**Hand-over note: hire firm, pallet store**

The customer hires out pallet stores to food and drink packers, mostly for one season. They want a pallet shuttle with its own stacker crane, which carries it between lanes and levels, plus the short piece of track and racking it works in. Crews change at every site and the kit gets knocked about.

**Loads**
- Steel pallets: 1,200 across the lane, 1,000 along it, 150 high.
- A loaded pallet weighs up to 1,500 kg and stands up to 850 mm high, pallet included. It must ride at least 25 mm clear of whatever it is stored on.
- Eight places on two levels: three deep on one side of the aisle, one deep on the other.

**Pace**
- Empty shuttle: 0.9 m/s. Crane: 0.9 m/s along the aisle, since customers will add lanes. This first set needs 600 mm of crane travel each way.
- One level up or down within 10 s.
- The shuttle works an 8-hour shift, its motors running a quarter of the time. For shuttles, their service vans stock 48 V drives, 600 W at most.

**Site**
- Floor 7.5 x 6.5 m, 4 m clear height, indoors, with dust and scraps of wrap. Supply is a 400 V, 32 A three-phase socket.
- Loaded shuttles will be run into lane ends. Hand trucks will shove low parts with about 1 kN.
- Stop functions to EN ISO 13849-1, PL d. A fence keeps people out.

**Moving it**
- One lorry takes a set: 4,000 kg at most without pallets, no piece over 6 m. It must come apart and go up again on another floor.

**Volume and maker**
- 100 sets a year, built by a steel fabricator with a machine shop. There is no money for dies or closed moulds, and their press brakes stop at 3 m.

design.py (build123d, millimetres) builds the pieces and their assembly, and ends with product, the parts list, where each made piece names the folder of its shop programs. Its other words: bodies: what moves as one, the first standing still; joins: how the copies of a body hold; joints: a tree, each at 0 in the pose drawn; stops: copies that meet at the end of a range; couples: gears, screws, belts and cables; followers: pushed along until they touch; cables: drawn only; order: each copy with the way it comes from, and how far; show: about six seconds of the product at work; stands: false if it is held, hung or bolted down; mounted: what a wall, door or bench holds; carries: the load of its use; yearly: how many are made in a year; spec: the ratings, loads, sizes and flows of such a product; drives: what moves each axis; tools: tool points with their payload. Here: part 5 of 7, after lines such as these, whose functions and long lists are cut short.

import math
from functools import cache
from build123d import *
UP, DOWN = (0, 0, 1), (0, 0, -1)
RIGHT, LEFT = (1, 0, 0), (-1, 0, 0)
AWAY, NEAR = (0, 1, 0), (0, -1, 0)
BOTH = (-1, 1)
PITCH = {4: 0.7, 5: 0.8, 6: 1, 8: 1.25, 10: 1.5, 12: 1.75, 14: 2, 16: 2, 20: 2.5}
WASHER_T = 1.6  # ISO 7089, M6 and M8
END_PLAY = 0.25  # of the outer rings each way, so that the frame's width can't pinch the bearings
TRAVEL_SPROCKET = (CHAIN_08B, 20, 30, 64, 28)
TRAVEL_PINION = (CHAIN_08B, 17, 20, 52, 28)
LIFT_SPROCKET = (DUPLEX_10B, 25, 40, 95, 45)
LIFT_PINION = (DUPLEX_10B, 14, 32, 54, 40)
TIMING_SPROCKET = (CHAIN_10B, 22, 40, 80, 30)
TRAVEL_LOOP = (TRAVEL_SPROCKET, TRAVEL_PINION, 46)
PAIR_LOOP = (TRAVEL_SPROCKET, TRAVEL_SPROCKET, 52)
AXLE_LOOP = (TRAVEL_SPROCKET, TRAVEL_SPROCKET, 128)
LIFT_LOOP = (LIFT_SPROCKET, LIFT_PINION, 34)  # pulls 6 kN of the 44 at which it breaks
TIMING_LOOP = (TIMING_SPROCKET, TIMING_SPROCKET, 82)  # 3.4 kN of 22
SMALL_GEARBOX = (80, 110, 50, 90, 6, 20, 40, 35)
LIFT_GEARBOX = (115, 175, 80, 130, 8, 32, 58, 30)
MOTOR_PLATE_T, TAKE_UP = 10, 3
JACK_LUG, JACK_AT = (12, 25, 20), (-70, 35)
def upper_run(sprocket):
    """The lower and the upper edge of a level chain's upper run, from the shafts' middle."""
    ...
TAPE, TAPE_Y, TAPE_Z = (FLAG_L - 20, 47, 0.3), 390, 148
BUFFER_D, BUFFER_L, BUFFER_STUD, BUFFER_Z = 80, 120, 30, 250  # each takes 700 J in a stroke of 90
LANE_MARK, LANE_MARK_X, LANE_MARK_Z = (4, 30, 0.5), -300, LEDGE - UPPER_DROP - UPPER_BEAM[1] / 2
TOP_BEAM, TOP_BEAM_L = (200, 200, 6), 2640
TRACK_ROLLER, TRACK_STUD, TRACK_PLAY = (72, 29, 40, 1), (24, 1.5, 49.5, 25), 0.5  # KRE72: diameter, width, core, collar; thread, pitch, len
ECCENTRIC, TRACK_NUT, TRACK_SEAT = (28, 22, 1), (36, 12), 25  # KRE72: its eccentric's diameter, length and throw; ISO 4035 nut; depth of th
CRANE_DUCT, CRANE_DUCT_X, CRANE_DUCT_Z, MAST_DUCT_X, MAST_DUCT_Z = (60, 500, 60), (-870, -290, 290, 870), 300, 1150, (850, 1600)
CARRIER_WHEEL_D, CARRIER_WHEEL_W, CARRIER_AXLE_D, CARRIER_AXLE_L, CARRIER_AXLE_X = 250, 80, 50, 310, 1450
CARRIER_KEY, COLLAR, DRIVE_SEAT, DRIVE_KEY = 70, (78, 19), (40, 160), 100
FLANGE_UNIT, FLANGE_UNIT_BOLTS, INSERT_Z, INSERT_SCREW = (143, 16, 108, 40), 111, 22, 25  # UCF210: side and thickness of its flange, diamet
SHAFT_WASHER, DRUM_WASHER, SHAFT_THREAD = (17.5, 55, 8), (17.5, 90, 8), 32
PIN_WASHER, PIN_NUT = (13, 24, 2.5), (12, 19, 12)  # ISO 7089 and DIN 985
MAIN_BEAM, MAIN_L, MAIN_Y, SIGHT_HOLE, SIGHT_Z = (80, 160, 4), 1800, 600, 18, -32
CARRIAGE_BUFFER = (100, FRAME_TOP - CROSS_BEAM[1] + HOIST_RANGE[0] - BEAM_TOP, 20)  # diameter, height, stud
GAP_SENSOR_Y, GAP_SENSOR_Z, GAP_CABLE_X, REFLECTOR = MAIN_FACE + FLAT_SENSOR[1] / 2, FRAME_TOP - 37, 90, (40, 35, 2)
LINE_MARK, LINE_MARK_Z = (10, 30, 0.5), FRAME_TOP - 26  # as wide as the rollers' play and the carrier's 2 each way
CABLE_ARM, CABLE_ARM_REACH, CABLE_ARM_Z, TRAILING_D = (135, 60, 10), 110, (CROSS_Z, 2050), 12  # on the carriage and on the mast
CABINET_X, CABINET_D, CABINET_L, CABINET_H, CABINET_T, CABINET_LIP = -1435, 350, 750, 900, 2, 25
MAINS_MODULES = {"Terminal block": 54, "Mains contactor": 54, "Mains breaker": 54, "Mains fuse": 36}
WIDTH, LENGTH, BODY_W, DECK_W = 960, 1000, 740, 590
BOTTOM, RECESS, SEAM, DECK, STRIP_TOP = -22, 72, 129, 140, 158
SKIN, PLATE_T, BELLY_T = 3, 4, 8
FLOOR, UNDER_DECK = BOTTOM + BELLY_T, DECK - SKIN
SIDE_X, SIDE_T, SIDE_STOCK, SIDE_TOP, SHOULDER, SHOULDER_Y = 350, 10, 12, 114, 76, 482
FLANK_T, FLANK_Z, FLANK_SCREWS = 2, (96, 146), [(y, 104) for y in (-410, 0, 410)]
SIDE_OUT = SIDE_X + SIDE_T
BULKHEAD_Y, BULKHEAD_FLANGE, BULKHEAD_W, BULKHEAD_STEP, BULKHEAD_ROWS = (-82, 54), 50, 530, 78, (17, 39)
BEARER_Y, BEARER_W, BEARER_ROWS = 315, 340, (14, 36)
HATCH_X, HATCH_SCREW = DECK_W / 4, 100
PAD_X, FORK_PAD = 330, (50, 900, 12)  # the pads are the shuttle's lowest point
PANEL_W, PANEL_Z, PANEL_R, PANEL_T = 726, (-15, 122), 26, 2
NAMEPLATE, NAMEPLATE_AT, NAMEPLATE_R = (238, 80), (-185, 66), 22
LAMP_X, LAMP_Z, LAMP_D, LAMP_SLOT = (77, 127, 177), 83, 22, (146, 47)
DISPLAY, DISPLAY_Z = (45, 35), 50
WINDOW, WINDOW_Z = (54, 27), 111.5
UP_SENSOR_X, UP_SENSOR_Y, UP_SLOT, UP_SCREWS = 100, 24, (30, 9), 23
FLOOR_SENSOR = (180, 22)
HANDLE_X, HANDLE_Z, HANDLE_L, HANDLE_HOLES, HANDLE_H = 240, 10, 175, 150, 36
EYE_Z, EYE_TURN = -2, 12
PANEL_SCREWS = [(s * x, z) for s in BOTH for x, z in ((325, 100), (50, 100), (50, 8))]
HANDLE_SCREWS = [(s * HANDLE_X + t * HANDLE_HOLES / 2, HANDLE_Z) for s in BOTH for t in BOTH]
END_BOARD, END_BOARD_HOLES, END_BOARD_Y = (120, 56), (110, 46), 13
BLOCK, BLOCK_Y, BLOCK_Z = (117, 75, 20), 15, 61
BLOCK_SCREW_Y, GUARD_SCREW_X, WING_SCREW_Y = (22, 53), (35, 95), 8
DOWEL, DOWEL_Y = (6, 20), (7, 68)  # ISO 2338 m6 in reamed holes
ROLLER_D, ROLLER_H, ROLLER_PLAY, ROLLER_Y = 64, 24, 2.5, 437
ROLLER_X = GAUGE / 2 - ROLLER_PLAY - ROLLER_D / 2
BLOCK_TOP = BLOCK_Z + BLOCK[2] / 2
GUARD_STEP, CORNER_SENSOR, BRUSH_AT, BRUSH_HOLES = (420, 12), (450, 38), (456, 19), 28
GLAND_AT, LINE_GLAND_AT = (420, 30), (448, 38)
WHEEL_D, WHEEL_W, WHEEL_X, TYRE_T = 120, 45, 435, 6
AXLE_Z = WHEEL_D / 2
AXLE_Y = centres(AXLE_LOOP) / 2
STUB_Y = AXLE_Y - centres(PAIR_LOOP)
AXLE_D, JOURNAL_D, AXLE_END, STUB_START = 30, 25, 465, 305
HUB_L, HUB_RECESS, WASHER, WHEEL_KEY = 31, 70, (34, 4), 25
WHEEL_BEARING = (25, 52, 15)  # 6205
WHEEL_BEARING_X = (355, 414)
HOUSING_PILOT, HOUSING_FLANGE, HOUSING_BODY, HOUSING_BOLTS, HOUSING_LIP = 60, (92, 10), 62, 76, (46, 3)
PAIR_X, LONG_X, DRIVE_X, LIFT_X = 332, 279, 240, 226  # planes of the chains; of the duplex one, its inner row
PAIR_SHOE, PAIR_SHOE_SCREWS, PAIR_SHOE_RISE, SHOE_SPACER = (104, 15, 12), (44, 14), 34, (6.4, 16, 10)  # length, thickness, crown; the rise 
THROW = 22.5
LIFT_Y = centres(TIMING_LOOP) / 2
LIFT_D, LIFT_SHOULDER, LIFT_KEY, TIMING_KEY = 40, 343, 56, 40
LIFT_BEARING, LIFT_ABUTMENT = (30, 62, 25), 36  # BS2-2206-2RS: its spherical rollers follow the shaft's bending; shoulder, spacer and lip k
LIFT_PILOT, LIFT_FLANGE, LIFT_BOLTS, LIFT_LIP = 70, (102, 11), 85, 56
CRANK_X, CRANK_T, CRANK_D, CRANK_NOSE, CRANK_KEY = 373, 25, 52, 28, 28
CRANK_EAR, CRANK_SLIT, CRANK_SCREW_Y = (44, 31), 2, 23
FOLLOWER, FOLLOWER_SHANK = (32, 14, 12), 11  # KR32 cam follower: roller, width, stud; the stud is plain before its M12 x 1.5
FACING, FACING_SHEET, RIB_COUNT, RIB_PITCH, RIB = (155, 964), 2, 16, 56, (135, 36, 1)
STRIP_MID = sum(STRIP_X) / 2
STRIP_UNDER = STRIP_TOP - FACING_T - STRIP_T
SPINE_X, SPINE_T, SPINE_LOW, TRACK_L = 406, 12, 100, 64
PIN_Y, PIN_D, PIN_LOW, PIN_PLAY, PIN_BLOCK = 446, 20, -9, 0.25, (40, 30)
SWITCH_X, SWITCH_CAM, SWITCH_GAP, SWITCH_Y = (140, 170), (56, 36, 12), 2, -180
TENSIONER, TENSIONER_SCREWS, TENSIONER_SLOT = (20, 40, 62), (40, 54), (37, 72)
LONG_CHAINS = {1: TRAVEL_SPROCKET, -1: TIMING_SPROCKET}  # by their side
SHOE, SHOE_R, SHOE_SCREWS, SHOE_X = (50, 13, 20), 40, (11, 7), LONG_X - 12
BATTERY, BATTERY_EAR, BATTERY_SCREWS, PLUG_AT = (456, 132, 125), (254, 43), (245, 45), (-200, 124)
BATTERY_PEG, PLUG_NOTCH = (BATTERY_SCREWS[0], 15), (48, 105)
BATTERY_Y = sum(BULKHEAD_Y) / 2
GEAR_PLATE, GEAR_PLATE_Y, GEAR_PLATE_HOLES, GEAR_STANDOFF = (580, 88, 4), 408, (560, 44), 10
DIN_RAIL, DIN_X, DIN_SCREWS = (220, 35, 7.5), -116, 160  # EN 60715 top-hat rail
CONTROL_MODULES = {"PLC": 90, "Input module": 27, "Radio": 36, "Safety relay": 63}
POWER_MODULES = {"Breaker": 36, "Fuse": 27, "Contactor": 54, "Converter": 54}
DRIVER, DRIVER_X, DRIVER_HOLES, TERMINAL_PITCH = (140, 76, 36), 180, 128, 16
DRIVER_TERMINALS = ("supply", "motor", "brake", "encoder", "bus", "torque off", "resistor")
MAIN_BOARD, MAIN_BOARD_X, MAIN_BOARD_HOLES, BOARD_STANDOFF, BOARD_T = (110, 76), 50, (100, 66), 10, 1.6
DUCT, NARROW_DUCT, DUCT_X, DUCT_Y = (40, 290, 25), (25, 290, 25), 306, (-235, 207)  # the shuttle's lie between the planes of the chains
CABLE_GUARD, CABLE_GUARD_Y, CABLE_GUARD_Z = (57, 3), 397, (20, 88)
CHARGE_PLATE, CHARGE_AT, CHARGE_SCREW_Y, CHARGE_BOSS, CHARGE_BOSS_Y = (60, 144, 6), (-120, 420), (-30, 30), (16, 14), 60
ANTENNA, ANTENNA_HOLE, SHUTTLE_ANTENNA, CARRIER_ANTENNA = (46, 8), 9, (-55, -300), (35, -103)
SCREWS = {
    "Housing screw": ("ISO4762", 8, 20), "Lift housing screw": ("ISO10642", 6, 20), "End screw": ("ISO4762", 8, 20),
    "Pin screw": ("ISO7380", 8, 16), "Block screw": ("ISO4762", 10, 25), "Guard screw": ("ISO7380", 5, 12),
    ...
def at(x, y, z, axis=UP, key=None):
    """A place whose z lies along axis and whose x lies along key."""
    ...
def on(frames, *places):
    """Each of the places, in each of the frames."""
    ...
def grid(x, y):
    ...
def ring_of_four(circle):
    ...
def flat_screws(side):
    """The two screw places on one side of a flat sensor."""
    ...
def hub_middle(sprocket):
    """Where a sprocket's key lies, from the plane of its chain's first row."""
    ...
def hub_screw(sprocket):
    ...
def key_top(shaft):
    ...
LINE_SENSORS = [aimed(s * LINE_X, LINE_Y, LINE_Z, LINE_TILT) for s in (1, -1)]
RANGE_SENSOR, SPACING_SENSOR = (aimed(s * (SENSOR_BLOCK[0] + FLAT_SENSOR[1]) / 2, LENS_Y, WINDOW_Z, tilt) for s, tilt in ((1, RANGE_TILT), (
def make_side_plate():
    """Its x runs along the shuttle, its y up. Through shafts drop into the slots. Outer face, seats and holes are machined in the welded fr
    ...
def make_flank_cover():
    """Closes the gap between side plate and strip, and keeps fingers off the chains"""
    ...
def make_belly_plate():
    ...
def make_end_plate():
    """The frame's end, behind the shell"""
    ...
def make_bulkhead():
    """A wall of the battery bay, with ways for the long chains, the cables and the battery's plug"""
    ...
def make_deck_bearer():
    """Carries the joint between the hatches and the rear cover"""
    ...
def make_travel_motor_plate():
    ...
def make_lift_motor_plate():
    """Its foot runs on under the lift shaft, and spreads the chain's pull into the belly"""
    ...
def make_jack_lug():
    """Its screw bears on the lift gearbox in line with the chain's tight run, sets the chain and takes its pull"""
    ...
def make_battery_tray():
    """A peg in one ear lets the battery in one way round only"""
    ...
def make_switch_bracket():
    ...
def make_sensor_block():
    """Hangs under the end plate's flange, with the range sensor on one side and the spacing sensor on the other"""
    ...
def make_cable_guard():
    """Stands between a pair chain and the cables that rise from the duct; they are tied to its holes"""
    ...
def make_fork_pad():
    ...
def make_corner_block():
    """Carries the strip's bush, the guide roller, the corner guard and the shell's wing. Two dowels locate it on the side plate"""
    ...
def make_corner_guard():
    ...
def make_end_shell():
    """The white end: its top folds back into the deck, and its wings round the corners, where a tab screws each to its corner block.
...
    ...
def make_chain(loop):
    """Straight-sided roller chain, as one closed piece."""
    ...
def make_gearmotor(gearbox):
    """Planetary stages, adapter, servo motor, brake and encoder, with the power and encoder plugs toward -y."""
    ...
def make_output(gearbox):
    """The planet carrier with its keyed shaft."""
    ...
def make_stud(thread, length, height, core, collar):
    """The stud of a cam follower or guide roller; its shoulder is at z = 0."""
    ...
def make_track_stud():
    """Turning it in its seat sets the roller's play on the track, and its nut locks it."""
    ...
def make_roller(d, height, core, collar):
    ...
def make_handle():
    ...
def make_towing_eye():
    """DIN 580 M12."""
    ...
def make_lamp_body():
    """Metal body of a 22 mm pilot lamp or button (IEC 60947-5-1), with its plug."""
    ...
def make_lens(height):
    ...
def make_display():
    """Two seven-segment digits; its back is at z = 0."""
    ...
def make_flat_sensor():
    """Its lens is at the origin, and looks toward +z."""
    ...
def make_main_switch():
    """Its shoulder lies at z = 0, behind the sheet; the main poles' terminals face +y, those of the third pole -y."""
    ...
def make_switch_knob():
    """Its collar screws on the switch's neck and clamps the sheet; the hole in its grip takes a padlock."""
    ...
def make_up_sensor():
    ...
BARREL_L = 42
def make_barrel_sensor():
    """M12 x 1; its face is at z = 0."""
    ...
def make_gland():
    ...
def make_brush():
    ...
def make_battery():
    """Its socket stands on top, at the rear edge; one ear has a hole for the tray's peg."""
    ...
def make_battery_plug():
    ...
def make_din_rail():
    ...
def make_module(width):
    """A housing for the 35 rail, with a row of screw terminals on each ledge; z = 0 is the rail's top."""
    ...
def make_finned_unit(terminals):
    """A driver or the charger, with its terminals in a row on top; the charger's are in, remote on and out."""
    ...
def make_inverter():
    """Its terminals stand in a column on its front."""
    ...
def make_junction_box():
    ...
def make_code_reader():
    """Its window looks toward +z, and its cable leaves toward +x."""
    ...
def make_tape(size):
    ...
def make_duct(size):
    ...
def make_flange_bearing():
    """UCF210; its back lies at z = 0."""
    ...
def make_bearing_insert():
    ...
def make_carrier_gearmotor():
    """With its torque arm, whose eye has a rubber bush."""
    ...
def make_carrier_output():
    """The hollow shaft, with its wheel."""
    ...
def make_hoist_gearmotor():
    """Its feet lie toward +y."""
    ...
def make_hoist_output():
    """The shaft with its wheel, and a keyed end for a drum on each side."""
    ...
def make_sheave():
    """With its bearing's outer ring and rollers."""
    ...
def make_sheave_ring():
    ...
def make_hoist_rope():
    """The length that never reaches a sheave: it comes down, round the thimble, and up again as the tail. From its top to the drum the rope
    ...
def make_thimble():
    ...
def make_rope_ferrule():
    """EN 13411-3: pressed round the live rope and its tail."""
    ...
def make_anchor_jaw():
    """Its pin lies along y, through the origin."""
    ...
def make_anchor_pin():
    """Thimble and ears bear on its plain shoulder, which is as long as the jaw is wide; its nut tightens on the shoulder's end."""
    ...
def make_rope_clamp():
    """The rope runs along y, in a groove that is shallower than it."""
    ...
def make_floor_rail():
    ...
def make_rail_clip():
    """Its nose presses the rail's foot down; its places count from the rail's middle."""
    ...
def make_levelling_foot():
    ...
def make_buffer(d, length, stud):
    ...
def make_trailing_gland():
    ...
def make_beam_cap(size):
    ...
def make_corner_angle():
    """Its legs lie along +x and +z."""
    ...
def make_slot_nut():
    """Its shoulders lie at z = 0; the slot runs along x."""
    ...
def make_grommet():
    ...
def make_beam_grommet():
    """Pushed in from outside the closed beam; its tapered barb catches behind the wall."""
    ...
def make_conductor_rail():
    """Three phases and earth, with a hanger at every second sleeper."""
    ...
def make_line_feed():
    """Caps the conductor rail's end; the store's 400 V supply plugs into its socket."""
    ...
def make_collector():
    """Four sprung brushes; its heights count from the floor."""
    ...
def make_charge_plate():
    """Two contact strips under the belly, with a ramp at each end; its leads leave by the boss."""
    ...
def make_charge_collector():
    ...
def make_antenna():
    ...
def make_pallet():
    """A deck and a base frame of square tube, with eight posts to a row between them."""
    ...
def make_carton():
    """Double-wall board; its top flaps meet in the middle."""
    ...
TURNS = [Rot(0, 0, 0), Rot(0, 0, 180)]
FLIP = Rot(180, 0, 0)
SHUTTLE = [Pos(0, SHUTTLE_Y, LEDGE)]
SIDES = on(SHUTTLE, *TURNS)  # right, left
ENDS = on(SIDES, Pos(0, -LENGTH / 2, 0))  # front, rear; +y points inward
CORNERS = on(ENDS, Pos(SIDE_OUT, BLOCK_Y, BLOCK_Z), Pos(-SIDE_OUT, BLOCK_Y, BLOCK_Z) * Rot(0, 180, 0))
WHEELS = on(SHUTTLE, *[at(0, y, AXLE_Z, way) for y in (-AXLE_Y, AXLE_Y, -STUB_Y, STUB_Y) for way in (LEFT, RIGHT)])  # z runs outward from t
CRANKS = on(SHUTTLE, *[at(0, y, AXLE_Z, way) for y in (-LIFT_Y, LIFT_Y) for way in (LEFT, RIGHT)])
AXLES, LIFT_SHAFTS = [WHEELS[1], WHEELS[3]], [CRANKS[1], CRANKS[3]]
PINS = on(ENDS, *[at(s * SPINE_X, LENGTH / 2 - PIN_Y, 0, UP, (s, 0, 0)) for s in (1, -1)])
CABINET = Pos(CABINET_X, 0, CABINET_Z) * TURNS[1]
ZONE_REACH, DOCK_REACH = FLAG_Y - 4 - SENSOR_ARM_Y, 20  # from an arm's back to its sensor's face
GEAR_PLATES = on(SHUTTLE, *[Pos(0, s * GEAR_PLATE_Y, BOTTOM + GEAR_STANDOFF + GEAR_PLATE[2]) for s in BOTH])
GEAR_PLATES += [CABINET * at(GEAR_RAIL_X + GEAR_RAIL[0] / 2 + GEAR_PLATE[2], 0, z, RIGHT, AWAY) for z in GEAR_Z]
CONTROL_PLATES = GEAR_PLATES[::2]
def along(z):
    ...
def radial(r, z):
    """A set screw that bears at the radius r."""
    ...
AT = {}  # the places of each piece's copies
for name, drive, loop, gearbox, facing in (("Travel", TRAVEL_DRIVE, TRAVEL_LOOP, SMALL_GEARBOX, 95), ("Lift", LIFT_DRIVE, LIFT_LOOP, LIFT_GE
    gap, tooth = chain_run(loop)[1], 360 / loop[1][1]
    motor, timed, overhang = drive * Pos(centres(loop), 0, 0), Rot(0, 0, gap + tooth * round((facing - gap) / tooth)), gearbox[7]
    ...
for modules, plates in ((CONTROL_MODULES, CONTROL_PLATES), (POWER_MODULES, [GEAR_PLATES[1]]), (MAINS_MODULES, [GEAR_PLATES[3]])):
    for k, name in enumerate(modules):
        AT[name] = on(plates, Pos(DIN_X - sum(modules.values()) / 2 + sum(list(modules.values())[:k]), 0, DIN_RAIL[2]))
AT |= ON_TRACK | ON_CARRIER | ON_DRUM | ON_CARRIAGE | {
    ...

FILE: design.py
    "Side plate": on(SIDES, at(SIDE_X, 0, 0, RIGHT, AWAY)),
    "Flank cover": on(SIDES, at(SIDE_OUT, 0, 0, RIGHT, AWAY)),
    "End plate": ENDS,
    "Bulkhead": on(SHUTTLE, *[Pos(0, y, 0) * turn for y, turn in zip(BULKHEAD_Y, TURNS)]),
    "Deck bearer": on(SHUTTLE, Pos(0, BEARER_Y, 0)),
    "Battery tray": on(SHUTTLE, Pos(0, BATTERY_Y, 0)),
    "Battery peg": on(SHUTTLE, Pos(BATTERY_PEG[0], BATTERY_Y + BATTERY_PEG[1], BATTERY_EAR[1] - SKIN)),
    "Cable guard": on(SIDES, *[at(0, s * (CABLE_GUARD_Y + CABLE_GUARD[1] / 2), 0, NEAR) for s in BOTH]),
    "Switch bracket": on(SHUTTLE, Pos(sum(SWITCH_X) / 2, SWITCH_Y, 0)),
    "Fork pad": on(SIDES, Pos(PAD_X, 0, BOTTOM - FORK_PAD[2])),
    "Corner block": CORNERS,
    "Block screw": on(CORNERS, *[at(-SIDE_T, y, 0, LEFT) for y in BLOCK_SCREW_Y]),
    "Dowel": on(CORNERS, *[at(DOWEL[1] - SIDE_T, y, 0, LEFT) for y in DOWEL_Y]),
    "Corner guard": on(ENDS, at(0, BLOCK_Y - SKIN / 2, 0, NEAR), at(0, BLOCK_Y - SKIN / 2, 0, AWAY, LEFT)),
    "Guard screw": on(CORNERS, *[at(x, -SKIN, 0, NEAR) for x in GUARD_SCREW_X]) + on(CORNERS, at(BLOCK[0] + SKIN, WING_SCREW_Y, 0, RIGHT)),
    "Corner sensor": on(ENDS, *[at(s * CORNER_SENSOR[0], BLOCK_Y - SKIN - 4, CORNER_SENSOR[1], NEAR) for s in (1, -1)]),
    "Brush": on(ENDS, *[at(s * BRUSH_AT[0], BLOCK_Y, BRUSH_AT[1], NEAR) for s in (1, -1)]),
    "Gland": on(ENDS, *[at(s * SIDE_X, LENGTH / 2 - y, z, (-s, 0, 0)) for y, z in (GLAND_AT, LINE_GLAND_AT) for s in (1, -1)]),
    "Roller stud": on(ENDS, *[Pos(s * ROLLER_X, LENGTH / 2 - ROLLER_Y, BLOCK_TOP) for s in (1, -1)]),
    "End shell": ENDS,
    "End panel": on(ENDS, at(0, 0, 0, NEAR)),
    "Panel screw": on(ENDS, *[at(x, -PANEL_T, z, NEAR) for x, z in PANEL_SCREWS]) + on(SIDES, *[at(SIDE_OUT + FLANK_T, y, z, RIGHT) for y, z in FLANK_SCREWS]),
    "Nameplate": on(ENDS[:1], at(NAMEPLATE_AT[0], 0, NAMEPLATE_AT[1], NEAR)),
    "Main switch": [ENDS[1] * at(NAMEPLATE_AT[0], SKIN, NAMEPLATE_AT[1], NEAR)],
    "Switch knob": [ENDS[1] * at(NAMEPLATE_AT[0], 0, NAMEPLATE_AT[1], NEAR), CABINET * along(CABINET_H) * ROOF_SWITCH],
    "Handle": on(ENDS, *[at(s * HANDLE_X, -PANEL_T, HANDLE_Z, NEAR) for s in BOTH]),
    "Handle screw": on(ENDS, *[at(x, SKIN + PLATE_T, z, AWAY) for x, z in HANDLE_SCREWS]),
    "Towing eye": on(ENDS, at(0, 0, EYE_Z, NEAR) * Rot(0, 0, -EYE_TURN)),
    "Eye nut": on(ENDS, at(0, SKIN + PLATE_T, EYE_Z, AWAY)),
    "Power button": on(ENDS, at(LAMP_X[0], 0, LAMP_Z, NEAR)) + [CABINET * along(CABINET_H) * ROOF_BUTTONS[2]],
    "Stop button": on(ENDS, at(LAMP_X[1], 0, LAMP_Z, NEAR)) + on([CABINET * along(CABINET_H)], *ROOF_BUTTONS[:2]),
    "Amber lamp": on(ENDS, at(LAMP_X[2], 0, LAMP_Z, NEAR)),
    "Lamp nut": on(ENDS, *[at(x, SKIN, LAMP_Z, AWAY) for x in LAMP_X]) + [CABINET * along(ROOF_Z) * button * FLIP for button in ROOF_BUTTONS],
    "Sensor block": ENDS,
    "Sensor window": on(ENDS, at(0, SKIN, WINDOW_Z, AWAY)),
    "Range sensor": on(ENDS, RANGE_SENSOR),
    "Spacing sensor": on(ENDS, SPACING_SENSOR),
    "Line sensor": on(ENDS, *LINE_SENSORS),
    "Floor sensor": on(ENDS, at(*FLOOR_SENSOR, BOTTOM + 1, DOWN)),
    "Up sensor": on(ENDS, *[Pos(s * UP_SENSOR_X, UP_SENSOR_Y, UNDER_DECK - PLATE_T) for s in BOTH]),
    "Sensor screw": on(ENDS, *SENSOR_SCREWS),

    "Display": on(ENDS, at(0, END_BOARD_Y, DISPLAY_Z, NEAR)),
    "End board": on(ENDS, at(0, END_BOARD_Y, DISPLAY_Z, AWAY, LEFT)),
    "End standoff": on(ENDS, *[at(x, SKIN, DISPLAY_Z + z, AWAY) for x, z in grid(*END_BOARD_HOLES)]),
    "Front cover": on(SHUTTLE, along(DECK)),
    "Rear cover": on(SHUTTLE, along(DECK)),
    "Hatch": on(SHUTTLE, *[Pos(s * HATCH_X, 0, DECK) for s in BOTH]),
    # shuttle travel
    "Axle": AXLES,
    "Stub axle": WHEELS[4:],
    "Wheel housing": on(WHEELS, along(SIDE_OUT)),
    "Housing screw": on(WHEELS, *[Pos(x, y, SIDE_OUT + HOUSING_FLANGE[1]) for x, y in ring_of_four(HOUSING_BOLTS)]),
    "Wheel inner ring": on(WHEELS, *map(along, WHEEL_BEARING_X)),
    "Circlip": on(WHEELS, along(WHEEL_BEARING_X[0] - END_PLAY)),
    "Bearing spacer": on(WHEELS, along(WHEEL_BEARING_X[0] + WHEEL_BEARING[2])),
    "Wheel spacer": on(WHEELS, along(WHEEL_BEARING_X[1] + WHEEL_BEARING[2])),
    "Wheel hub": on(WHEELS, along(WHEEL_X)),
    "Wheel key": on(WHEELS, along(WHEEL_KEY_X)),
    "End washer": on(WHEELS, along(WHEEL_X + HUB_L)) + on(PINS, along(PIN_LOW) * FLIP),
    "End screw": on(WHEELS, along(WHEEL_X + HUB_L + WASHER[1])),
    "Travel sprocket": on(WHEELS, along(PAIR_X) * FLIP) + on(AXLES, along(LONG_X) * FLIP) + [AXLES[0] * along(-DRIVE_X) * FLIP],
    "Pair chain": on(SHUTTLE, *[at(s * PAIR_X, y, AXLE_Z, RIGHT, AWAY) for y in (-AXLE_Y, STUB_Y) for s in BOTH]),
    "Axle chain": on(SHUTTLE, at(LONG_X, -AXLE_Y, AXLE_Z, RIGHT, AWAY)),
    "Tensioner": on(SHUTTLE, *[at(s * LONG_X, y + t * PLATE_T, AXLE_Z + upper_run(wheel)[0], (t, 0, 0), (0, t, 0)) for s, wheel in LONG_CHAINS.items() for y, t in zip(BULKHEAD_Y, BOTH)]),
    "Shoe plate": on(SHUTTLE, *[at(s * SHOE_X, BATTERY_Y, 0, (s, 0, 0), (0, s, 0)) for s in LONG_CHAINS]),
    "Chain shoe": on(SHUTTLE, *[at(s * SHOE_X, BATTERY_Y, AXLE_Z + upper_run(wheel)[1], (s, 0, 0), (0, s, 0)) for s, wheel in LONG_CHAINS.items()]),
    "Pair shoe": on(SHUTTLE, *[at(s * (SIDE_X - SHOE_SPACER[2]), y, AXLE_Z, (-s, 0, 0), (0, -s, 0)) for y in (-LIFT_Y, LIFT_Y) for s in BOTH]),
    # lift
    "Lift shaft": LIFT_SHAFTS,
    "Lift housing": on(CRANKS, along(SIDE_OUT)),
    "Lift housing screw": on(CRANKS, *[Pos(x, y, SIDE_OUT + LIFT_FLANGE[1]) for x, y in ring_of_four(LIFT_BOLTS)]),
    "Lift inner ring": on(CRANKS, along(LIFT_SHOULDER)),
    "Lift sprocket": [LIFT_SHAFTS[1] * along(LIFT_SPROCKET_X)],
    "Timing sprocket": on(LIFT_SHAFTS, along(-LONG_X)),
    "Timing chain": on(SHUTTLE, at(-LONG_X, -LIFT_Y, AXLE_Z, RIGHT, AWAY)),
    "Crank": on(CRANKS, along(CRANK_X)),
    "Crank spacer": on(CRANKS, along(LIFT_SHOULDER + LIFT_BEARING[2])),
    "Crank key": on(CRANKS, along(CRANK_KEY_X)),
    "Crank screw": on(CRANKS, at(CRANK_EAR[0] / 2, CRANK_SCREW_Y, CRANK_X + CRANK_T / 2, RIGHT)),
    "Follower stud": on(CRANKS, Pos(-THROW, 0, CRANK_X + CRANK_T)),
    "Switch cam": on(SHUTTLE, *[at(x, -LIFT_Y, AXLE_Z, RIGHT, way) for x, way in zip(SWITCH_X, (NEAR, AWAY))]),
    "Lift switch": on(SHUTTLE, *[at(x, SWITCH_CAM[1] + SWITCH_GAP - LIFT_Y, AXLE_Z, NEAR) for x in SWITCH_X]),
    "Strip": on(SIDES, Pos(STRIP_MID, 0, 0)),
    "Strip facing": on(SIDES, Pos(STRIP_MID, 0, STRIP_TOP - RIB[2])),
    "Spine": on(SIDES, at(SPINE_X, 0, 0, RIGHT, AWAY)),
    "Pin block": on(PINS, along(STRIP_UNDER) * FLIP),
    "Guide bush": on(PINS, along(BLOCK_TOP)),
    "Pin screw": on(PINS, along(PIN_LOW - WASHER[1]) * FLIP),
    # battery and control gear
    "Battery": on(SHUTTLE, Pos(0, BATTERY_Y, 0)),
    "Battery screw": on(SHUTTLE, *[Pos(s * BATTERY_SCREWS[0], BATTERY_Y + t * BATTERY_SCREWS[1], BATTERY_EAR[1] + 3) for s in BOTH for t in BOTH]),
    "Battery plug": on(SHUTTLE, Pos(PLUG_AT[0], BATTERY_Y + BATTERY[1] / 2, PLUG_AT[1])),
    "Narrow duct": on(SHUTTLE, *[Pos(s * DUCT_X, y, FLOOR) for s in BOTH for y in DUCT_Y]),
    "Charge plate": on(SHUTTLE, Pos(*CHARGE_AT, BOTTOM)),
    "Antenna": on(SHUTTLE, Pos(*SHUTTLE_ANTENNA, BOTTOM)) + [CABINET * Pos(*CARRIER_ANTENNA, CABINET_H) * FLIP],
    "Gear plate": GEAR_PLATES,
    "Plate standoff": on(GEAR_PLATES[:2], *[Pos(x, y, -GEAR_PLATE[2] - GEAR_STANDOFF) for x, y in grid(*GEAR_PLATE_HOLES)]),
    "Plate screw": on(GEAR_PLATES, *[Pos(x, y) for x, y in grid(*GEAR_PLATE_HOLES)]),
    "Mounting rail": on(GEAR_PLATES, Pos(DIN_X, 0)),
    "Driver": on(GEAR_PLATES[:2], Pos(DRIVER_X, 0)),
    "Gear screw": on(GEAR_PLATES, *[Pos(DIN_X + s * DIN_SCREWS / 2, 0, 1) for s in BOTH]) + on(GEAR_PLATES, *[Pos(DRIVER_X + s * DRIVER_HOLES / 2, 0, 2) for s in BOTH]),
    "Interface board": on(CONTROL_PLATES, Pos(MAIN_BOARD_X, 0, BOARD_STANDOFF - GEAR_PLATE[2])),
    "Board standoff": on(CONTROL_PLATES, *[Pos(MAIN_BOARD_X + x, y, -GEAR_PLATE[2]) for x, y in grid(*MAIN_BOARD_HOLES)]),
}

# Set screws: those of the sprockets, pinions, switch cams and flange bearings
SET_ON = {name: radial(key_top(wheel[2]), hub_screw(wheel)) for name, wheel in (
    ("Travel sprocket", TRAVEL_SPROCKET), ("Lift sprocket", LIFT_SPROCKET), ("Timing sprocket", TIMING_SPROCKET), ("Travel pinion", TRAVEL_PINION), ("Lift pinion", LIFT_PINION))}
SET_ON |= {"Switch cam": radial(LIFT_D / 2, 0), "Bearing insert": Rot(0, 0, -90) * radial(CARRIER_AXLE_D / 2, INSERT_SCREW)}

AT |= {
    "Set screw": [place for name, screw in SET_ON.items() for place in on(AT[name], screw)],
    "Travel key": on(AT["Travel sprocket"], along(hub_middle(TRAVEL_SPROCKET))),
    "Lift key": on(AT["Lift sprocket"], along(hub_middle(LIFT_SPROCKET))),
    "Timing key": on(AT["Timing sprocket"], along(hub_middle(TIMING_SPROCKET))),
    "Shaft screw": on(AT["Shaft washer"], along(SHAFT_WASHER[2])),
    "Trailing gland": on(AT["Cable arm"], Pos(CABLE_ARM_REACH, 0, CABLE_ARM[2])),
    "Charge screw": on(AT["Charge plate"], *[at(0, y, -CHARGE_PLATE[2], DOWN) for y in CHARGE_SCREW_Y]),
    "Jack lug": on(AT["Lift motor plate"], Pos(*JACK_AT, MOTOR_PLATE_T)),
    "Jack nut": on(AT["Lift motor plate"], at(JACK_AT[0] - JACK_LUG[0] / 2, JACK_AT[1], MOTOR_PLATE_T + JACK_LUG[2] / 2, LEFT, AWAY)),
    "Jack screw": on(AT["Lift motor plate"], at(-LIFT_GEARBOX[0] / 2 - SCREWS["Jack screw"][2], JACK_AT[1], MOTOR_PLATE_T + JACK_LUG[2] / 2, LEFT, AWAY)),
    "Small washer": on(AT["Travel motor plate"], *[Pos(x, y) * FLIP for x, y in ring_of_four(SMALL_GEARBOX[3])]),
    "Large washer": on(AT["Lift motor plate"], *[Pos(x, y) * FLIP for x, y in ring_of_four(LIFT_GEARBOX[3])]),
    "Tensioner screw": on(AT["Tensioner"], *[at(-PLATE_T, -drop, 0, LEFT) for drop in TENSIONER_SCREWS]),
    "Chain shoe screw": on(AT["Chain shoe"], *[Pos(s * SHOE_SCREWS[0], SHOE_SCREWS[1], SHOE[2]) for s in BOTH]),
    "Shoe spacer": on(AT["Pair shoe"], *[Pos(s * PAIR_SHOE_SCREWS[0], PAIR_SHOE_SCREWS[1]) * FLIP for s in BOTH]),
    "Shoe washer": on(AT["Pair shoe"], *[Pos(s * PAIR_SHOE_SCREWS[0], PAIR_SHOE_SCREWS[1], PAIR_SHOE[1]) for s in BOTH]),
    "Brush screw": on(AT["Brush"], *[Pos(s * BRUSH_HOLES / 2, 0, SKIN) for s in BOTH]),
    "Sensor nut": on(AT["Corner sensor"], along(-4 - SKIN) * FLIP) + on(AT["Lift switch"], along(SWITCH_CAM[1] + SWITCH_GAP - LIFT_Y - SWITCH_Y - SKIN) * FLIP)
                  + on(AT["Lane sensor"], along(16 - MAIN_BEAM[0] / 2) * FLIP) + on(AT["Dock sensor"], along(-DOCK_REACH) * FLIP)
                  + on(AT["Zone switch"] + AT["End switch"], along(-ZONE_REACH) * FLIP) + on(AT["Floor sensor"], along(1 - BELLY_T) * FLIP),
    "Flat sensor screw": on(ENDS, *on([RANGE_SENSOR], *flat_screws(-1)), *on([SPACING_SENSOR], *flat_screws(1)))
                         + on(ENDS, *[place for sensor, side in zip(LINE_SENSORS, BOTH) for place in on([sensor], *flat_screws(side))]) + on(AT["Gap sensor"] + AT["Height sensor"], *flat_screws(-1)),
    "Cover screw": on(AT["Front cover"], *FRONT_COVER_SCREWS) + on(AT["Rear cover"], *REAR_COVER_SCREWS) + on(AT["Hatch"], *HATCH_SCREWS),
    "Board screw": on(AT["End board"], *[Pos(x, y, BOARD_T) for x, y in grid(*END_BOARD_HOLES)]) + on(AT["Interface board"], *[Pos(x, y, BOARD_T) for x, y in grid(*MAIN_BOARD_HOLES)]),
}
AT["Clinch nut"] = on(AT["Cabinet screw"], along(-2 * CABINET_T) * FLIP) + on(AT["Battery screw"], along(-3 - SKIN) * FLIP)
AT["Track nut"] = on(AT["Track stud"], along(-TRACK_SEAT) * FLIP)
AT["Pair shoe screw"] = on(AT["Shoe washer"], along(WASHER_T))
for size in ("Small", "Large"):
    AT[f"{size} gearbox screw"] = on(AT[f"{size} washer"], along(WASHER_T))
for name, twin in (("Wheel outer ring", "Wheel inner ring"), ("Lift outer ring", "Lift inner ring"), ("Tyre", "Wheel hub"), ("Guide pin", "Pin block"), ("Guide roller", "Roller stud"),
                   ("Follower roller", "Follower stud"), ("Green lens", "Power button"), ("Amber lens", "Amber lamp"), ("Stop cap", "Stop button"),
                   ("Track roller", "Track stud"), ("Sheave", "Sheave ring"), ("Carrier output", "Carrier gearmotor"), ("Drive key", "Carrier gearmotor")):
    AT[name] = AT[twin]


def placed(name, piece):
    return [place * piece for place in AT[name]]


if __name__ == "__main__":
    assembly = Compound(children=[
        *placed("Sleeper", make_sleeper()),  # Sleeper
        *placed("Floor rail", make_floor_rail()),  # Floor rail
        *placed("Rail clip", make_rail_clip()),  # Rail clip
        *placed("Stop foot", make_stop_foot()),  # Stop foot
        *placed("Stop post", make_stop_post()),  # Stop post
        *placed("Buffer stub", make_buffer_stub()),  # Buffer stub
        *placed("Buffer", make_buffer(BUFFER_D, BUFFER_L, BUFFER_STUD)),  # Buffer
        *placed("Buffer plate", make_buffer_plate()),  # Buffer plate
        *placed("Zone flag", make_zone_flag()),  # Zone flag
        *placed("Tape carrier", make_tape_carrier()),  # Tape carrier
        *placed("Code tape", make_tape(TAPE)),  # Code tape
        *placed("Conductor rail", make_conductor_rail()),  # Conductor rail
        *placed("Line feed", make_line_feed()),  # Line feed
        *placed("Floor bar", make_floor_bar()),  # Floor bar
        *placed("Floor strut", make_floor_strut()),  # Floor strut
        *placed("Floor spar", make_floor_spar()),  # Floor spar
        *placed("Floor diagonal", make_floor_diagonal()),  # Floor diagonal
        *placed("Levelling foot", make_levelling_foot()),  # Levelling foot
        *placed("Levelling nut", make_nut(20, 30, 18)),  # Levelling nut
        *placed("Rack foot", make_rack_foot()),  # Rack foot
        *placed("Upright", make_upright()),  # Upright
        *placed("Upper beam", make_upper_beam()),  # Upper beam
        *placed("Lower beam", make_lower_beam()),  # Lower beam
        *placed("Beam connector", make_beam_connector()),  # Beam connector
        *placed("Lane bracket", make_lane_bracket()),  # Lane bracket
        *placed("Knee plate", make_knee_plate()),  # Knee plate
        *placed("Lane rail", make_lane_rail()),  # Lane rail
        *placed("Long lane rail", make_long_lane_rail()),  # Long lane rail
        *placed("Lane stop", make_lane_stop()),  # Lane stop
        *placed("Stop cheek", make_stop_cheek()),  # Stop cheek
        *placed("Lane mark", make_tape(LANE_MARK)),  # Lane mark
        *placed("Brace", make_brace()),  # Brace
        *placed("Level brace", make_level_brace()),  # Level brace
        *placed("Brace nut", make_nut(10, 16, 8.4)),  # Brace nut
        *placed("Pallet guide", make_pallet_guide()),  # Pallet guide
        *placed("Guide rib", make_guide_rib()),  # Guide rib
        *placed("Guide nut", make_nut(8, 13, 6.8)),  # Guide nut
        *placed("Portal tie", make_portal_tie()),  # Portal tie
        *placed("Portal plate", make_portal_plate()),  # Portal plate
        *placed("Head rail", make_head_rail()),  # Head rail
        *placed("Head rail nut", make_nut(10, 16, 8.4)),  # Head rail nut
        *placed("Pallet", make_pallet()),  # Pallet
        *placed("Carton", make_carton()),  # Carton
        *placed("Bottom beam", make_bottom_beam()),  # Bottom beam
        *placed("Head plate", make_head_plate()),  # Head plate
        *placed("Wheel plate", make_wheel_plate()),  # Wheel plate
        *placed("Wheel cover", make_wheel_cover()),  # Wheel cover
        *placed("Bumper", make_bumper()),  # Bumper
        *placed("Foot roller plate", make_foot_roller_plate()),  # Foot roller plate
        *placed("Flange bearing", make_flange_bearing()),  # Flange bearing
        *placed("Bearing insert", make_bearing_insert()),  # Bearing insert
        *placed("Drive axle", make_drive_axle()),  # Drive axle
        *placed("Drive key", make_key(DRIVE_SEAT[0], DRIVE_KEY)),  # Drive key
        *placed("Torque boss", make_torque_boss()),  # Torque boss
        *placed("Shaft washer", make_shaft_washer()),  # Shaft washer
        *placed("Carriage buffer", make_buffer(*CARRIAGE_BUFFER)),  # Carriage buffer
        *placed("Mast", make_mast()),  # Mast
        *placed("Mast flange", make_mast_flange()),  # Mast flange
        *placed("Mast pad", make_mast_pad()),  # Mast pad
        *placed("Guide bar", make_guide_bar()),  # Guide bar
        *placed("Hoist stop", make_hoist_stop()),  # Hoist stop
        *placed("Top beam", make_top_beam()),  # Top beam
        *placed("Top beam cap", make_beam_cap(TOP_BEAM)),  # Top beam cap
        *placed("Head roller plate", make_head_roller_plate()),  # Head roller plate
        *placed("Track stud", make_track_stud()),  # Track stud
        *placed("Track nut", make_nut(TRACK_STUD[0], *TRACK_NUT)),  # Track nut
        *placed("Track roller", make_roller(*TRACK_ROLLER)),  # Track roller
        *placed("Sheave axle", make_sheave_axle()),  # Sheave axle
        *placed("Rope keeper", make_rope_keeper()),  # Rope keeper
        *placed("Sheave ring", make_sheave_ring()),  # Sheave ring
        *placed("Sheave", make_sheave()),  # Sheave
        *placed("Hoist bed", make_hoist_bed()),  # Hoist bed
        *placed("Hoist gearmotor", make_hoist_gearmotor()),  # Hoist gearmotor
        *placed("Hoist output", make_hoist_output()),  # Hoist output
        *placed("Drum", make_drum()),  # Drum
        *placed("Drum cheek", make_drum_cheek()),  # Drum cheek
        *placed("Drum washer", make_drum_washer()),  # Drum washer
        *placed("Rope clamp", make_rope_clamp()),  # Rope clamp
        *placed("Hoist rope", make_hoist_rope()),  # Hoist rope
        *placed("Thimble", make_thimble()),  # Thimble
        *placed("Rope ferrule", make_rope_ferrule()),  # Rope ferrule
        *placed("Anchor jaw", make_anchor_jaw()),  # Anchor jaw
        *placed("Anchor lug", make_anchor_lug()),  # Anchor lug
        *placed("Anchor nut", make_nut(20, 30, 18)),  # Anchor nut
        *placed("Pin washer", make_washer(*PIN_WASHER)),  # Pin washer
        *placed("Pin nut", make_nut(*PIN_NUT)),  # Pin nut
        *placed("Crane duct", make_duct(CRANE_DUCT)),  # Crane duct
        *placed("Cable arm", make_cable_arm()),  # Cable arm
        *placed("Trailing gland", make_trailing_gland()),  # Trailing gland
        *placed("Main beam", make_main_beam()),  # Main beam
        *placed("Cross beam", make_cross_beam()),  # Cross beam
        *placed("Beam cap", make_beam_cap(MAIN_BEAM)),  # Beam cap
        *placed("Nut bar", make_nut_bar()),  # Nut bar
        *placed("Cheek plate", make_cheek_plate()),  # Cheek plate
        *placed("Cheek end", make_cheek_end()),  # Cheek end
        *placed("Cheek roof", make_cheek_roof()),  # Cheek roof
        *placed("Cheek panel", make_cheek_panel()),  # Cheek panel
        *placed("Foot rib", make_foot_rib()),  # Foot rib
        *placed("Roller block", make_roller_block()),  # Roller block
        *placed("Thrust plate", make_thrust_plate()),  # Thrust plate
        *placed("Height sensor", make_flat_sensor()),  # Height sensor
        *placed("Junction box", make_junction_box()),  # Junction box
        *placed("Carrier axle", make_carrier_axle()),  # Carrier axle
        *placed("Carrier wheel", make_carrier_wheel()),  # Carrier wheel
        *placed("Carrier key", make_key(CARRIER_AXLE_D, CARRIER_KEY)),  # Carrier key
        *placed("Collector arm", make_collector_arm()),  # Collector arm
        *placed("Charge collector", make_charge_collector()),  # Charge collector
        *placed("Collector", make_collector()),  # Collector
        *placed("Dock bracket", make_dock_bracket()),  # Dock bracket
        *placed("Dock rail", make_dock_rail()),  # Dock rail
        *placed("Base plate", make_base_plate()),  # Base plate
        *placed("Grommet", make_grommet()),  # Grommet
        *placed("Cabinet end", make_cabinet_end()),  # Cabinet end
        *placed("Foot lid", make_foot_lid()),  # Foot lid
        *placed("Cabinet roof", make_cabinet_roof()),  # Cabinet roof
        *placed("Cabinet panel", make_cabinet_panel()),  # Cabinet panel
        *placed("Gear rail", make_gear_rail()),  # Gear rail
        *placed("Cabinet beam", make_cabinet_beam()),  # Cabinet beam
        *placed("Earth washer", make_washer(6.4, 12, WASHER_T)),  # Earth washer
        *placed("Inverter", make_inverter()),  # Inverter
        *placed("Mains switch", make_main_switch()),  # Mains switch
        *placed("Power supply", make_finned_unit(3)),  # Power supply
        *placed("Post", make_post()),  # Post
        *placed("Tie", make_tie()),  # Tie
        *placed("Top rail", make_top_rail()),  # Top rail
        *placed("Corner angle", make_corner_angle()),  # Corner angle
        *placed("Angle nut", make_nut(8, 13, 6.8)),  # Angle nut
        *placed("Lane sensor", make_barrel_sensor()),  # Lane sensor
        *placed("Sensor arm", make_sensor_arm()),  # Sensor arm
        *placed("Code reader", make_code_reader()),  # Code reader
        *placed("Zone switch", make_barrel_sensor()),  # Zone switch
        *placed("End switch", make_barrel_sensor()),  # End switch
        *placed("Dock arm", make_dock_arm()),  # Dock arm
        *placed("Dock sensor", make_barrel_sensor()),  # Dock sensor
        *placed("Gap sensor", make_flat_sensor()),  # Gap sensor
        *placed("Gap reflector", make_tape(REFLECTOR)),  # Gap reflector
        *placed("Beam grommet", make_beam_grommet()),  # Beam grommet
        *placed("Line mark", make_tape(LINE_MARK)),  # Line mark
        *placed("Belly plate", make_belly_plate()),  # Belly plate
        *placed("Side plate", make_side_plate()),  # Side plate
        *placed("Flank cover", make_flank_cover()),  # Flank cover
        *placed("End plate", make_end_plate()),  # End plate

        *placed("Bulkhead", make_bulkhead()),  # Bulkhead
        *placed("Deck bearer", make_deck_bearer()),  # Deck bearer
        *placed("Battery tray", make_battery_tray()),  # Battery tray
        *placed("Battery peg", make_standoff(5, GEAR_STANDOFF)),  # Battery peg
        *placed("Cable guard", make_cable_guard()),  # Cable guard
        *placed("Switch bracket", make_switch_bracket()),  # Switch bracket
        *placed("Fork pad", make_fork_pad()),  # Fork pad
        *placed("Corner block", make_corner_block()),  # Corner block
        *placed("Dowel", make_dowel()),  # Dowel
        *placed("Corner guard", make_corner_guard()),  # Corner guard
        *placed("Corner sensor", make_barrel_sensor()),  # Corner sensor
        *placed("Brush", make_brush()),  # Brush
        *placed("Gland", make_gland()),  # Gland
        *placed("Roller stud", make_stud(12, BLOCK[2], ROLLER_H, 20, 3)),  # Roller stud
        *placed("End shell", make_end_shell()),  # End shell
        *placed("End panel", make_end_panel()),  # End panel
        *placed("Nameplate", make_nameplate()),  # Nameplate
        *placed("Main switch", make_main_switch()),  # Main switch
        *placed("Switch knob", make_switch_knob()),  # Switch knob
        *placed("Handle", make_handle()),  # Handle
        *placed("Towing eye", make_towing_eye()),  # Towing eye
        *placed("Eye nut", make_nut(12, 18, 10.8)),  # Eye nut
        *placed("Power button", make_lamp_body()),  # Power button
        *placed("Stop button", make_lamp_body()),  # Stop button
        *placed("Amber lamp", make_lamp_body()),  # Amber lamp
        *placed("Lamp nut", make_nut(LAMP_D, 25, 5)),  # Lamp nut
        *placed("Sensor block", make_sensor_block()),  # Sensor block
        *placed("Sensor window", make_sensor_window()),  # Sensor window
        *placed("Range sensor", make_flat_sensor()),  # Range sensor
        *placed("Spacing sensor", make_flat_sensor()),  # Spacing sensor
        *placed("Line sensor", make_flat_sensor()),  # Line sensor
        *placed("Floor sensor", make_barrel_sensor()),  # Floor sensor
        *placed("Up sensor", make_up_sensor()),  # Up sensor
        *placed("Display", make_display()),  # Display
        *placed("End board", make_end_board()),  # End board
        *placed("End standoff", make_standoff(3, END_BOARD_Y - SKIN)),  # End standoff
        *placed("Front cover", make_front_cover()),  # Front cover
        *placed("Rear cover", make_rear_cover()),  # Rear cover
        *placed("Hatch", make_hatch()),  # Hatch
        *placed("Axle", make_axle()),  # Axle
        *placed("Stub axle", make_stub_axle()),  # Stub axle
        *placed("Wheel housing", make_wheel_housing()),  # Wheel housing
        *placed("Wheel inner ring", make_inner_ring(WHEEL_BEARING)),  # Wheel inner ring
        *placed("Circlip", make_circlip()),  # Circlip
        *placed("Bearing spacer", make_bearing_spacer()),  # Bearing spacer
        *placed("Wheel spacer", make_wheel_spacer()),  # Wheel spacer
        *placed("Wheel hub", make_wheel_hub()),  # Wheel hub
        *placed("Wheel key", make_key(JOURNAL_D, WHEEL_KEY)),  # Wheel key
        *placed("End washer", make_end_washer()),  # End washer
        *placed("Travel sprocket", make_sprocket(TRAVEL_SPROCKET)),  # Travel sprocket
        *placed("Pair chain", make_chain(PAIR_LOOP)),  # Pair chain
        *placed("Axle chain", make_chain(AXLE_LOOP)),  # Axle chain
        *placed("Tensioner", make_tensioner()),  # Tensioner
        *placed("Shoe plate", make_shoe_plate()),  # Shoe plate
        *placed("Chain shoe", make_chain_shoe()),  # Chain shoe
        *placed("Pair shoe", make_pair_shoe()),  # Pair shoe
        *placed("Shoe spacer", make_washer(*SHOE_SPACER)),  # Shoe spacer
        *placed("Shoe washer", make_washer(6.4, 12, WASHER_T)),  # Shoe washer
        *placed("Lift shaft", make_lift_shaft()),  # Lift shaft
        *placed("Lift housing", make_lift_housing()),  # Lift housing
        *placed("Lift inner ring", make_inner_ring(LIFT_BEARING)),  # Lift inner ring
        *placed("Lift sprocket", make_sprocket(LIFT_SPROCKET)),  # Lift sprocket
        *placed("Timing sprocket", make_sprocket(TIMING_SPROCKET)),  # Timing sprocket
        *placed("Timing chain", make_chain(TIMING_LOOP)),  # Timing chain
        *placed("Crank", make_crank()),  # Crank
        *placed("Crank spacer", make_crank_spacer()),  # Crank spacer
        *placed("Crank key", make_key(JOURNAL_D, CRANK_KEY)),  # Crank key
        *placed("Follower stud", make_stud(FOLLOWER[2], CRANK_T - 1, FOLLOWER[1], 18, 1)),  # Follower stud
        *placed("Switch cam", make_switch_cam()),  # Switch cam
        *placed("Lift switch", make_barrel_sensor()),  # Lift switch
        *placed("Strip", make_strip()),  # Strip
        *placed("Strip facing", make_strip_facing()),  # Strip facing
        *placed("Spine", make_spine()),  # Spine
        *placed("Pin block", make_pin_block()),  # Pin block
        *placed("Guide bush", make_guide_bush()),  # Guide bush
        *placed("Battery", make_battery()),  # Battery
        *placed("Battery plug", make_battery_plug()),  # Battery plug
        *placed("Duct", make_duct(DUCT)),  # Duct
        *placed("Narrow duct", make_duct(NARROW_DUCT)),  # Narrow duct
        *placed("Charge plate", make_charge_plate()),  # Charge plate
        *placed("Charger", make_finned_unit(3)),  # Charger
        *placed("Antenna", make_antenna()),  # Antenna
        *placed("Gear plate", make_gear_plate()),  # Gear plate
        *placed("Plate standoff", make_standoff(5, GEAR_STANDOFF)),  # Plate standoff
        *placed("Mounting rail", make_din_rail()),  # Mounting rail
        *placed("Driver", make_finned_unit(len(DRIVER_TERMINALS))),  # Driver
        *placed("Interface board", make_interface_board()),  # Interface board
        *placed("Board standoff", make_standoff(3, BOARD_STANDOFF)),  # Board standoff
        *placed("Travel key", make_key(AXLE_D, WHEEL_KEY)),  # Travel key
        *placed("Lift key", make_key(LIFT_D, LIFT_KEY)),  # Lift key
        *placed("Timing key", make_key(LIFT_D, TIMING_KEY)),  # Timing key
        *placed("Collar", make_collar()),  # Collar
        *placed("Jack lug", make_jack_lug()),  # Jack lug
        *placed("Jack nut", make_nut(8, 13, 6.8)),  # Jack nut
        *placed("Small washer", make_washer(6.4, 12, WASHER_T)),  # Small washer
        *placed("Large washer", make_washer(8.4, 16, WASHER_T)),  # Large washer
        *placed("Sensor nut", make_nut(12, 18, 6)),  # Sensor nut
        *placed("Slot nut", make_slot_nut()),  # Slot nut
        *placed("Clinch nut", make_clinch_nut()),  # Clinch nut
        *placed("Wheel outer ring", make_outer_ring(WHEEL_BEARING)),  # Wheel outer ring
        *placed("Lift outer ring", make_outer_ring(LIFT_BEARING)),  # Lift outer ring
        *placed("Tyre", make_tyre()),  # Tyre
        *placed("Guide pin", make_guide_pin()),  # Guide pin
        *placed("Guide roller", make_roller(ROLLER_D, ROLLER_H, 20, 3)),  # Guide roller
        *placed("Follower roller", make_roller(*FOLLOWER[:2], 18, 1)),  # Follower roller
        *placed("Green lens", make_lens(5)),  # Green lens
        *placed("Amber lens", make_lens(5)),  # Amber lens
        *placed("Stop cap", make_lens(8)),  # Stop cap
        *placed("Travel chain", make_chain(TRAVEL_LOOP)),  # Travel chain
        *placed("Travel pinion", make_sprocket(TRAVEL_PINION)),  # Travel pinion
        *placed("Travel gearmotor", make_gearmotor(SMALL_GEARBOX)),  # Travel gearmotor
        *placed("Travel output", make_output(SMALL_GEARBOX)),  # Travel output
        *placed("Travel motor plate", make_travel_motor_plate()),  # Travel motor plate
        *placed("Lift chain", make_chain(LIFT_LOOP)),  # Lift chain
        *placed("Lift pinion", make_sprocket(LIFT_PINION)),  # Lift pinion
        *placed("Lift gearmotor", make_gearmotor(LIFT_GEARBOX)),  # Lift gearmotor
        *placed("Lift output", make_output(LIFT_GEARBOX)),  # Lift output
        *placed("Lift motor plate", make_lift_motor_plate()),  # Lift motor plate
        *placed("Carrier gearmotor", make_carrier_gearmotor()),  # Carrier gearmotor
        *placed("Carrier output", make_carrier_output()),  # Carrier output
        *placed("PLC", make_module(CONTROL_MODULES["PLC"])),  # PLC
        *placed("Input module", make_module(CONTROL_MODULES["Input module"])),  # Input module
        *placed("Radio", make_module(CONTROL_MODULES["Radio"])),  # Radio
        *placed("Safety relay", make_module(CONTROL_MODULES["Safety relay"])),  # Safety relay
        *placed("Breaker", make_module(POWER_MODULES["Breaker"])),  # Breaker
        *placed("Fuse", make_module(POWER_MODULES["Fuse"])),  # Fuse
        *placed("Contactor", make_module(POWER_MODULES["Contactor"])),  # Contactor
        *placed("Converter", make_module(POWER_MODULES["Converter"])),  # Converter
        *placed("Terminal block", make_module(MAINS_MODULES["Terminal block"])),  # Terminal block
        *placed("Mains contactor", make_module(MAINS_MODULES["Mains contactor"])),  # Mains contactor
        *placed("Mains breaker", make_module(MAINS_MODULES["Mains breaker"])),  # Mains breaker
        *placed("Mains fuse", make_module(MAINS_MODULES["Mains fuse"])),  # Mains fuse
        *placed("Housing screw", make_screw("Housing screw")),  # Housing screw
        *placed("Lift housing screw", make_screw("Lift housing screw")),  # Lift housing screw
        *placed("End screw", make_screw("End screw")),  # End screw
        *placed("Pin screw", make_screw("Pin screw")),  # Pin screw
        *placed("Block screw", make_screw("Block screw")),  # Block screw
        *placed("Guard screw", make_screw("Guard screw")),  # Guard screw
        *placed("Brush screw", make_screw("Brush screw")),  # Brush screw
        *placed("Panel screw", make_screw("Panel screw")),  # Panel screw
        *placed("Handle screw", make_screw("Handle screw")),  # Handle screw
        *placed("Cover screw", make_screw("Cover screw")),  # Cover screw
        *placed("Sensor screw", make_screw("Sensor screw")),  # Sensor screw
        *placed("Board screw", make_screw("Board screw")),  # Board screw
        *placed("Plate screw", make_screw("Plate screw")),  # Plate screw
        *placed("Gear screw", make_screw("Gear screw")),  # Gear screw
        *placed("Battery screw", make_screw("Battery screw")),  # Battery screw
        *placed("Tensioner screw", make_screw("Tensioner screw")),  # Tensioner screw
        *placed("Small gearbox screw", make_screw("Small gearbox screw")),  # Small gearbox screw
        *placed("Large gearbox screw", make_screw("Large gearbox screw")),  # Large gearbox screw
        *placed("Set screw", make_screw("Set screw")),  # Set screw
        *placed("Web screw", make_screw("Web screw")),  # Web screw
        *placed("Lip screw", make_screw("Lip screw")),  # Lip screw
        *placed("Base screw", make_screw("Base screw")),  # Base screw
        *placed("Cabinet screw", make_screw("Cabinet screw")),  # Cabinet screw
        *placed("Angle screw", make_screw("Angle screw")),  # Angle screw
        *placed("Profile screw", make_screw("Profile screw")),  # Profile screw
        *placed("Collector screw", make_screw("Collector screw")),  # Collector screw
        *placed("Conductor screw", make_screw("Conductor screw")),  # Conductor screw
        *placed("Foot screw", make_screw("Foot screw")),  # Foot screw
        *placed("Jack screw", make_screw("Jack screw")),  # Jack screw
        *placed("Charge screw", make_screw("Charge screw")),  # Charge screw
        *placed("Crank screw", make_screw("Crank screw")),  # Crank screw
        *placed("Pair shoe screw", make_screw("Pair shoe screw")),  # Pair shoe screw
        *placed("Chain shoe screw", make_screw("Chain shoe screw")),  # Chain shoe screw
        *placed("Cheek screw", make_screw("Cheek screw")),  # Cheek screw
        *placed("Brace screw", make_screw("Brace screw")),  # Brace screw
        *placed("Guide screw", make_screw("Guide screw")),  # Guide screw
        *placed("Reader screw", make_screw("Reader screw")),  # Reader screw
        *placed("Flat sensor screw", make_screw("Flat sensor screw")),  # Flat sensor screw
        *placed("Bearing screw", make_screw("Bearing screw")),  # Bearing screw
        *placed("Lid screw", make_screw("Lid screw")),  # Lid screw
        *placed("Inverter screw", make_screw("Inverter screw")),  # Inverter screw
        *placed("Junction screw", make_screw("Junction screw")),  # Junction screw
        *placed("Rail screw", make_screw("Rail screw")),  # Rail screw
        *placed("Beam screw", make_screw("Beam screw")),  # Beam screw
        *placed("Portal screw", make_screw("Portal screw")),  # Portal screw
        *placed("Head rail screw", make_screw("Head rail screw")),  # Head rail screw
        *placed("Mast screw", make_screw("Mast screw")),  # Mast screw
        *placed("Torque screw", make_screw("Torque screw")),  # Torque screw
        *placed("Hoist screw", make_screw("Hoist screw")),  # Hoist screw
        *placed("Shaft screw", make_screw("Shaft screw")),  # Shaft screw
        *placed("Drum screw", make_screw("Drum screw")),  # Drum screw
        *placed("Clamp screw", make_screw("Clamp screw")),  # Clamp screw
        *placed("Cheek panel screw", make_screw("Cheek panel screw")),  # Cheek panel screw
        *placed("Earth screw", make_screw("Earth screw")),  # Earth screw
        *placed("Anchor pin", make_anchor_pin()),  # Anchor pin
    ])


# ---------------------------------------------------------------- product

def each(name, *numbers):
    return [f"{name}-{k}" for k in numbers or range(1, len(AT[name]) + 1)]


def every(*names):
    return [copy for name in names for copy in each(name)]


def share(name, k, n, skip=0):
    """The k-th lot of n copies."""
    return each(name, *range(skip + (k - 1) * n + 1, skip + k * n + 1))


def set_screws(host, *numbers):
    before = sum(len(AT[name]) for name in list(SET_ON)[:list(SET_ON).index(host)])
    return each("Set screw", *[before + k for k in numbers])


def place_of(copy):
    name, k = copy.rsplit("-", 1)
    return AT[name][int(k) - 1]


def spot(place):
    return [round(v, 3) for v in place.position]


def way(place, move=UP):
    """A move of the place's own frame, in the product's."""
    return [round(v, 4) for v in (place * Pos(move)).position - place.position]


def made(material, finish, *names):
    return {name: {"folder": name.lower().replace(" ", "_"), "material": material, "finish": finish} for name in names}


def bought(text, finish, grams=None, **more):
    return {"bought": text, "finish": finish, **({"grams": grams} if grams else {}), **more}


def thread(male, d, start, end, pitch=None):
    return {"male": male, "d": d, "pitch": pitch or PITCH[d], "from": list(start), "to": list(end)}


def gearmotor(name, gearbox, text, grams):
    flange = [thread(False, gearbox[4], (x, y, 0), (x, y, -18)) for x, y in ring_of_four(gearbox[3])]
    return {f"{name} gearmotor": bought(text, "#3a3d42 paint", grams[0], threads=flange), f"{name} output": bought(text, "steel", grams[1])}


def lamp(body, lens, text, colour):
    return {body: bought(text, "chrome", 35, threads=[thread(True, LAMP_D, (0, 0, 0), (0, 0, -26), 1)]), lens: bought(text, colour, 3)}


def barrel(text, finish):
    return bought(text, finish, 25, threads=[thread(True, 12, (0, 0, 0), (0, 0, 6 - BARREL_L), 1)])


def sprocket_of(size, wheel):
    hub = [thread(False, 6, (wheel[3] / 2, 0, hub_screw(wheel)), (key_top(wheel[2]), 0, hub_screw(wheel)))]
    return bought(f"sprocket {size}, {wheel[1]} hardened teeth, bore {wheel[2]} H7 with keyway", "blackened steel", material="steel C45", threads=hub)


WHITE, BLACK, ORANGE, BLUE, YELLOW, GREY, ZINC = "#ecece4 paint", "#141618 paint", "#e2500f paint", "#1455a8 paint", "#eda712 paint", "#c9ccc8 paint", "zinc steel"
S235, S355, DC01, C45 = "mild steel S235", "structural steel S355", "steel DC01", "steel C45"
FOLLOWER_NAME, ROLLER_NAME = "needle cam follower KR32, stud M12x1.5", "polyurethane guide roller 64x24 on ball bearings, stud M12"
TRACK_ROLLER_NAME, SHEAVE_NAME = "sealed stud-type track roller KRE72 with eccentric, stud M24x1.5", "steel rope sheave 250 for an 11 rope, on a sealed roller bearing, bore 40"
CARRIER_MOTOR_NAME = "geared motor 400 V 2200 W 1440 rpm with encoder and brake, helical-bevel 19:1, hollow shaft 40, with torque arm"
HOIST_MOTOR_NAME = "geared motor 400 V 5500 W 1450 rpm with encoder and 80 N m brake, helical-bevel 96:1, 5000 N m, keyed shaft 70 on both sides"
FLANGE_UNIT_NAME, LIFT_BEARING_NAME = "flange bearing unit UCF210", "sealed spherical roller bearing BS2-2206-2RS 30x62x25, greased for life"

PIECES = {
    **made(S235, BLACK, "Side plate", "Belly plate", "End plate", "Bulkhead", "Deck bearer", "Travel motor plate", "Lift motor plate", "Jack lug", "Battery tray", "Switch bracket", "Corner guard",
           "Shoe plate", "Cable guard"),
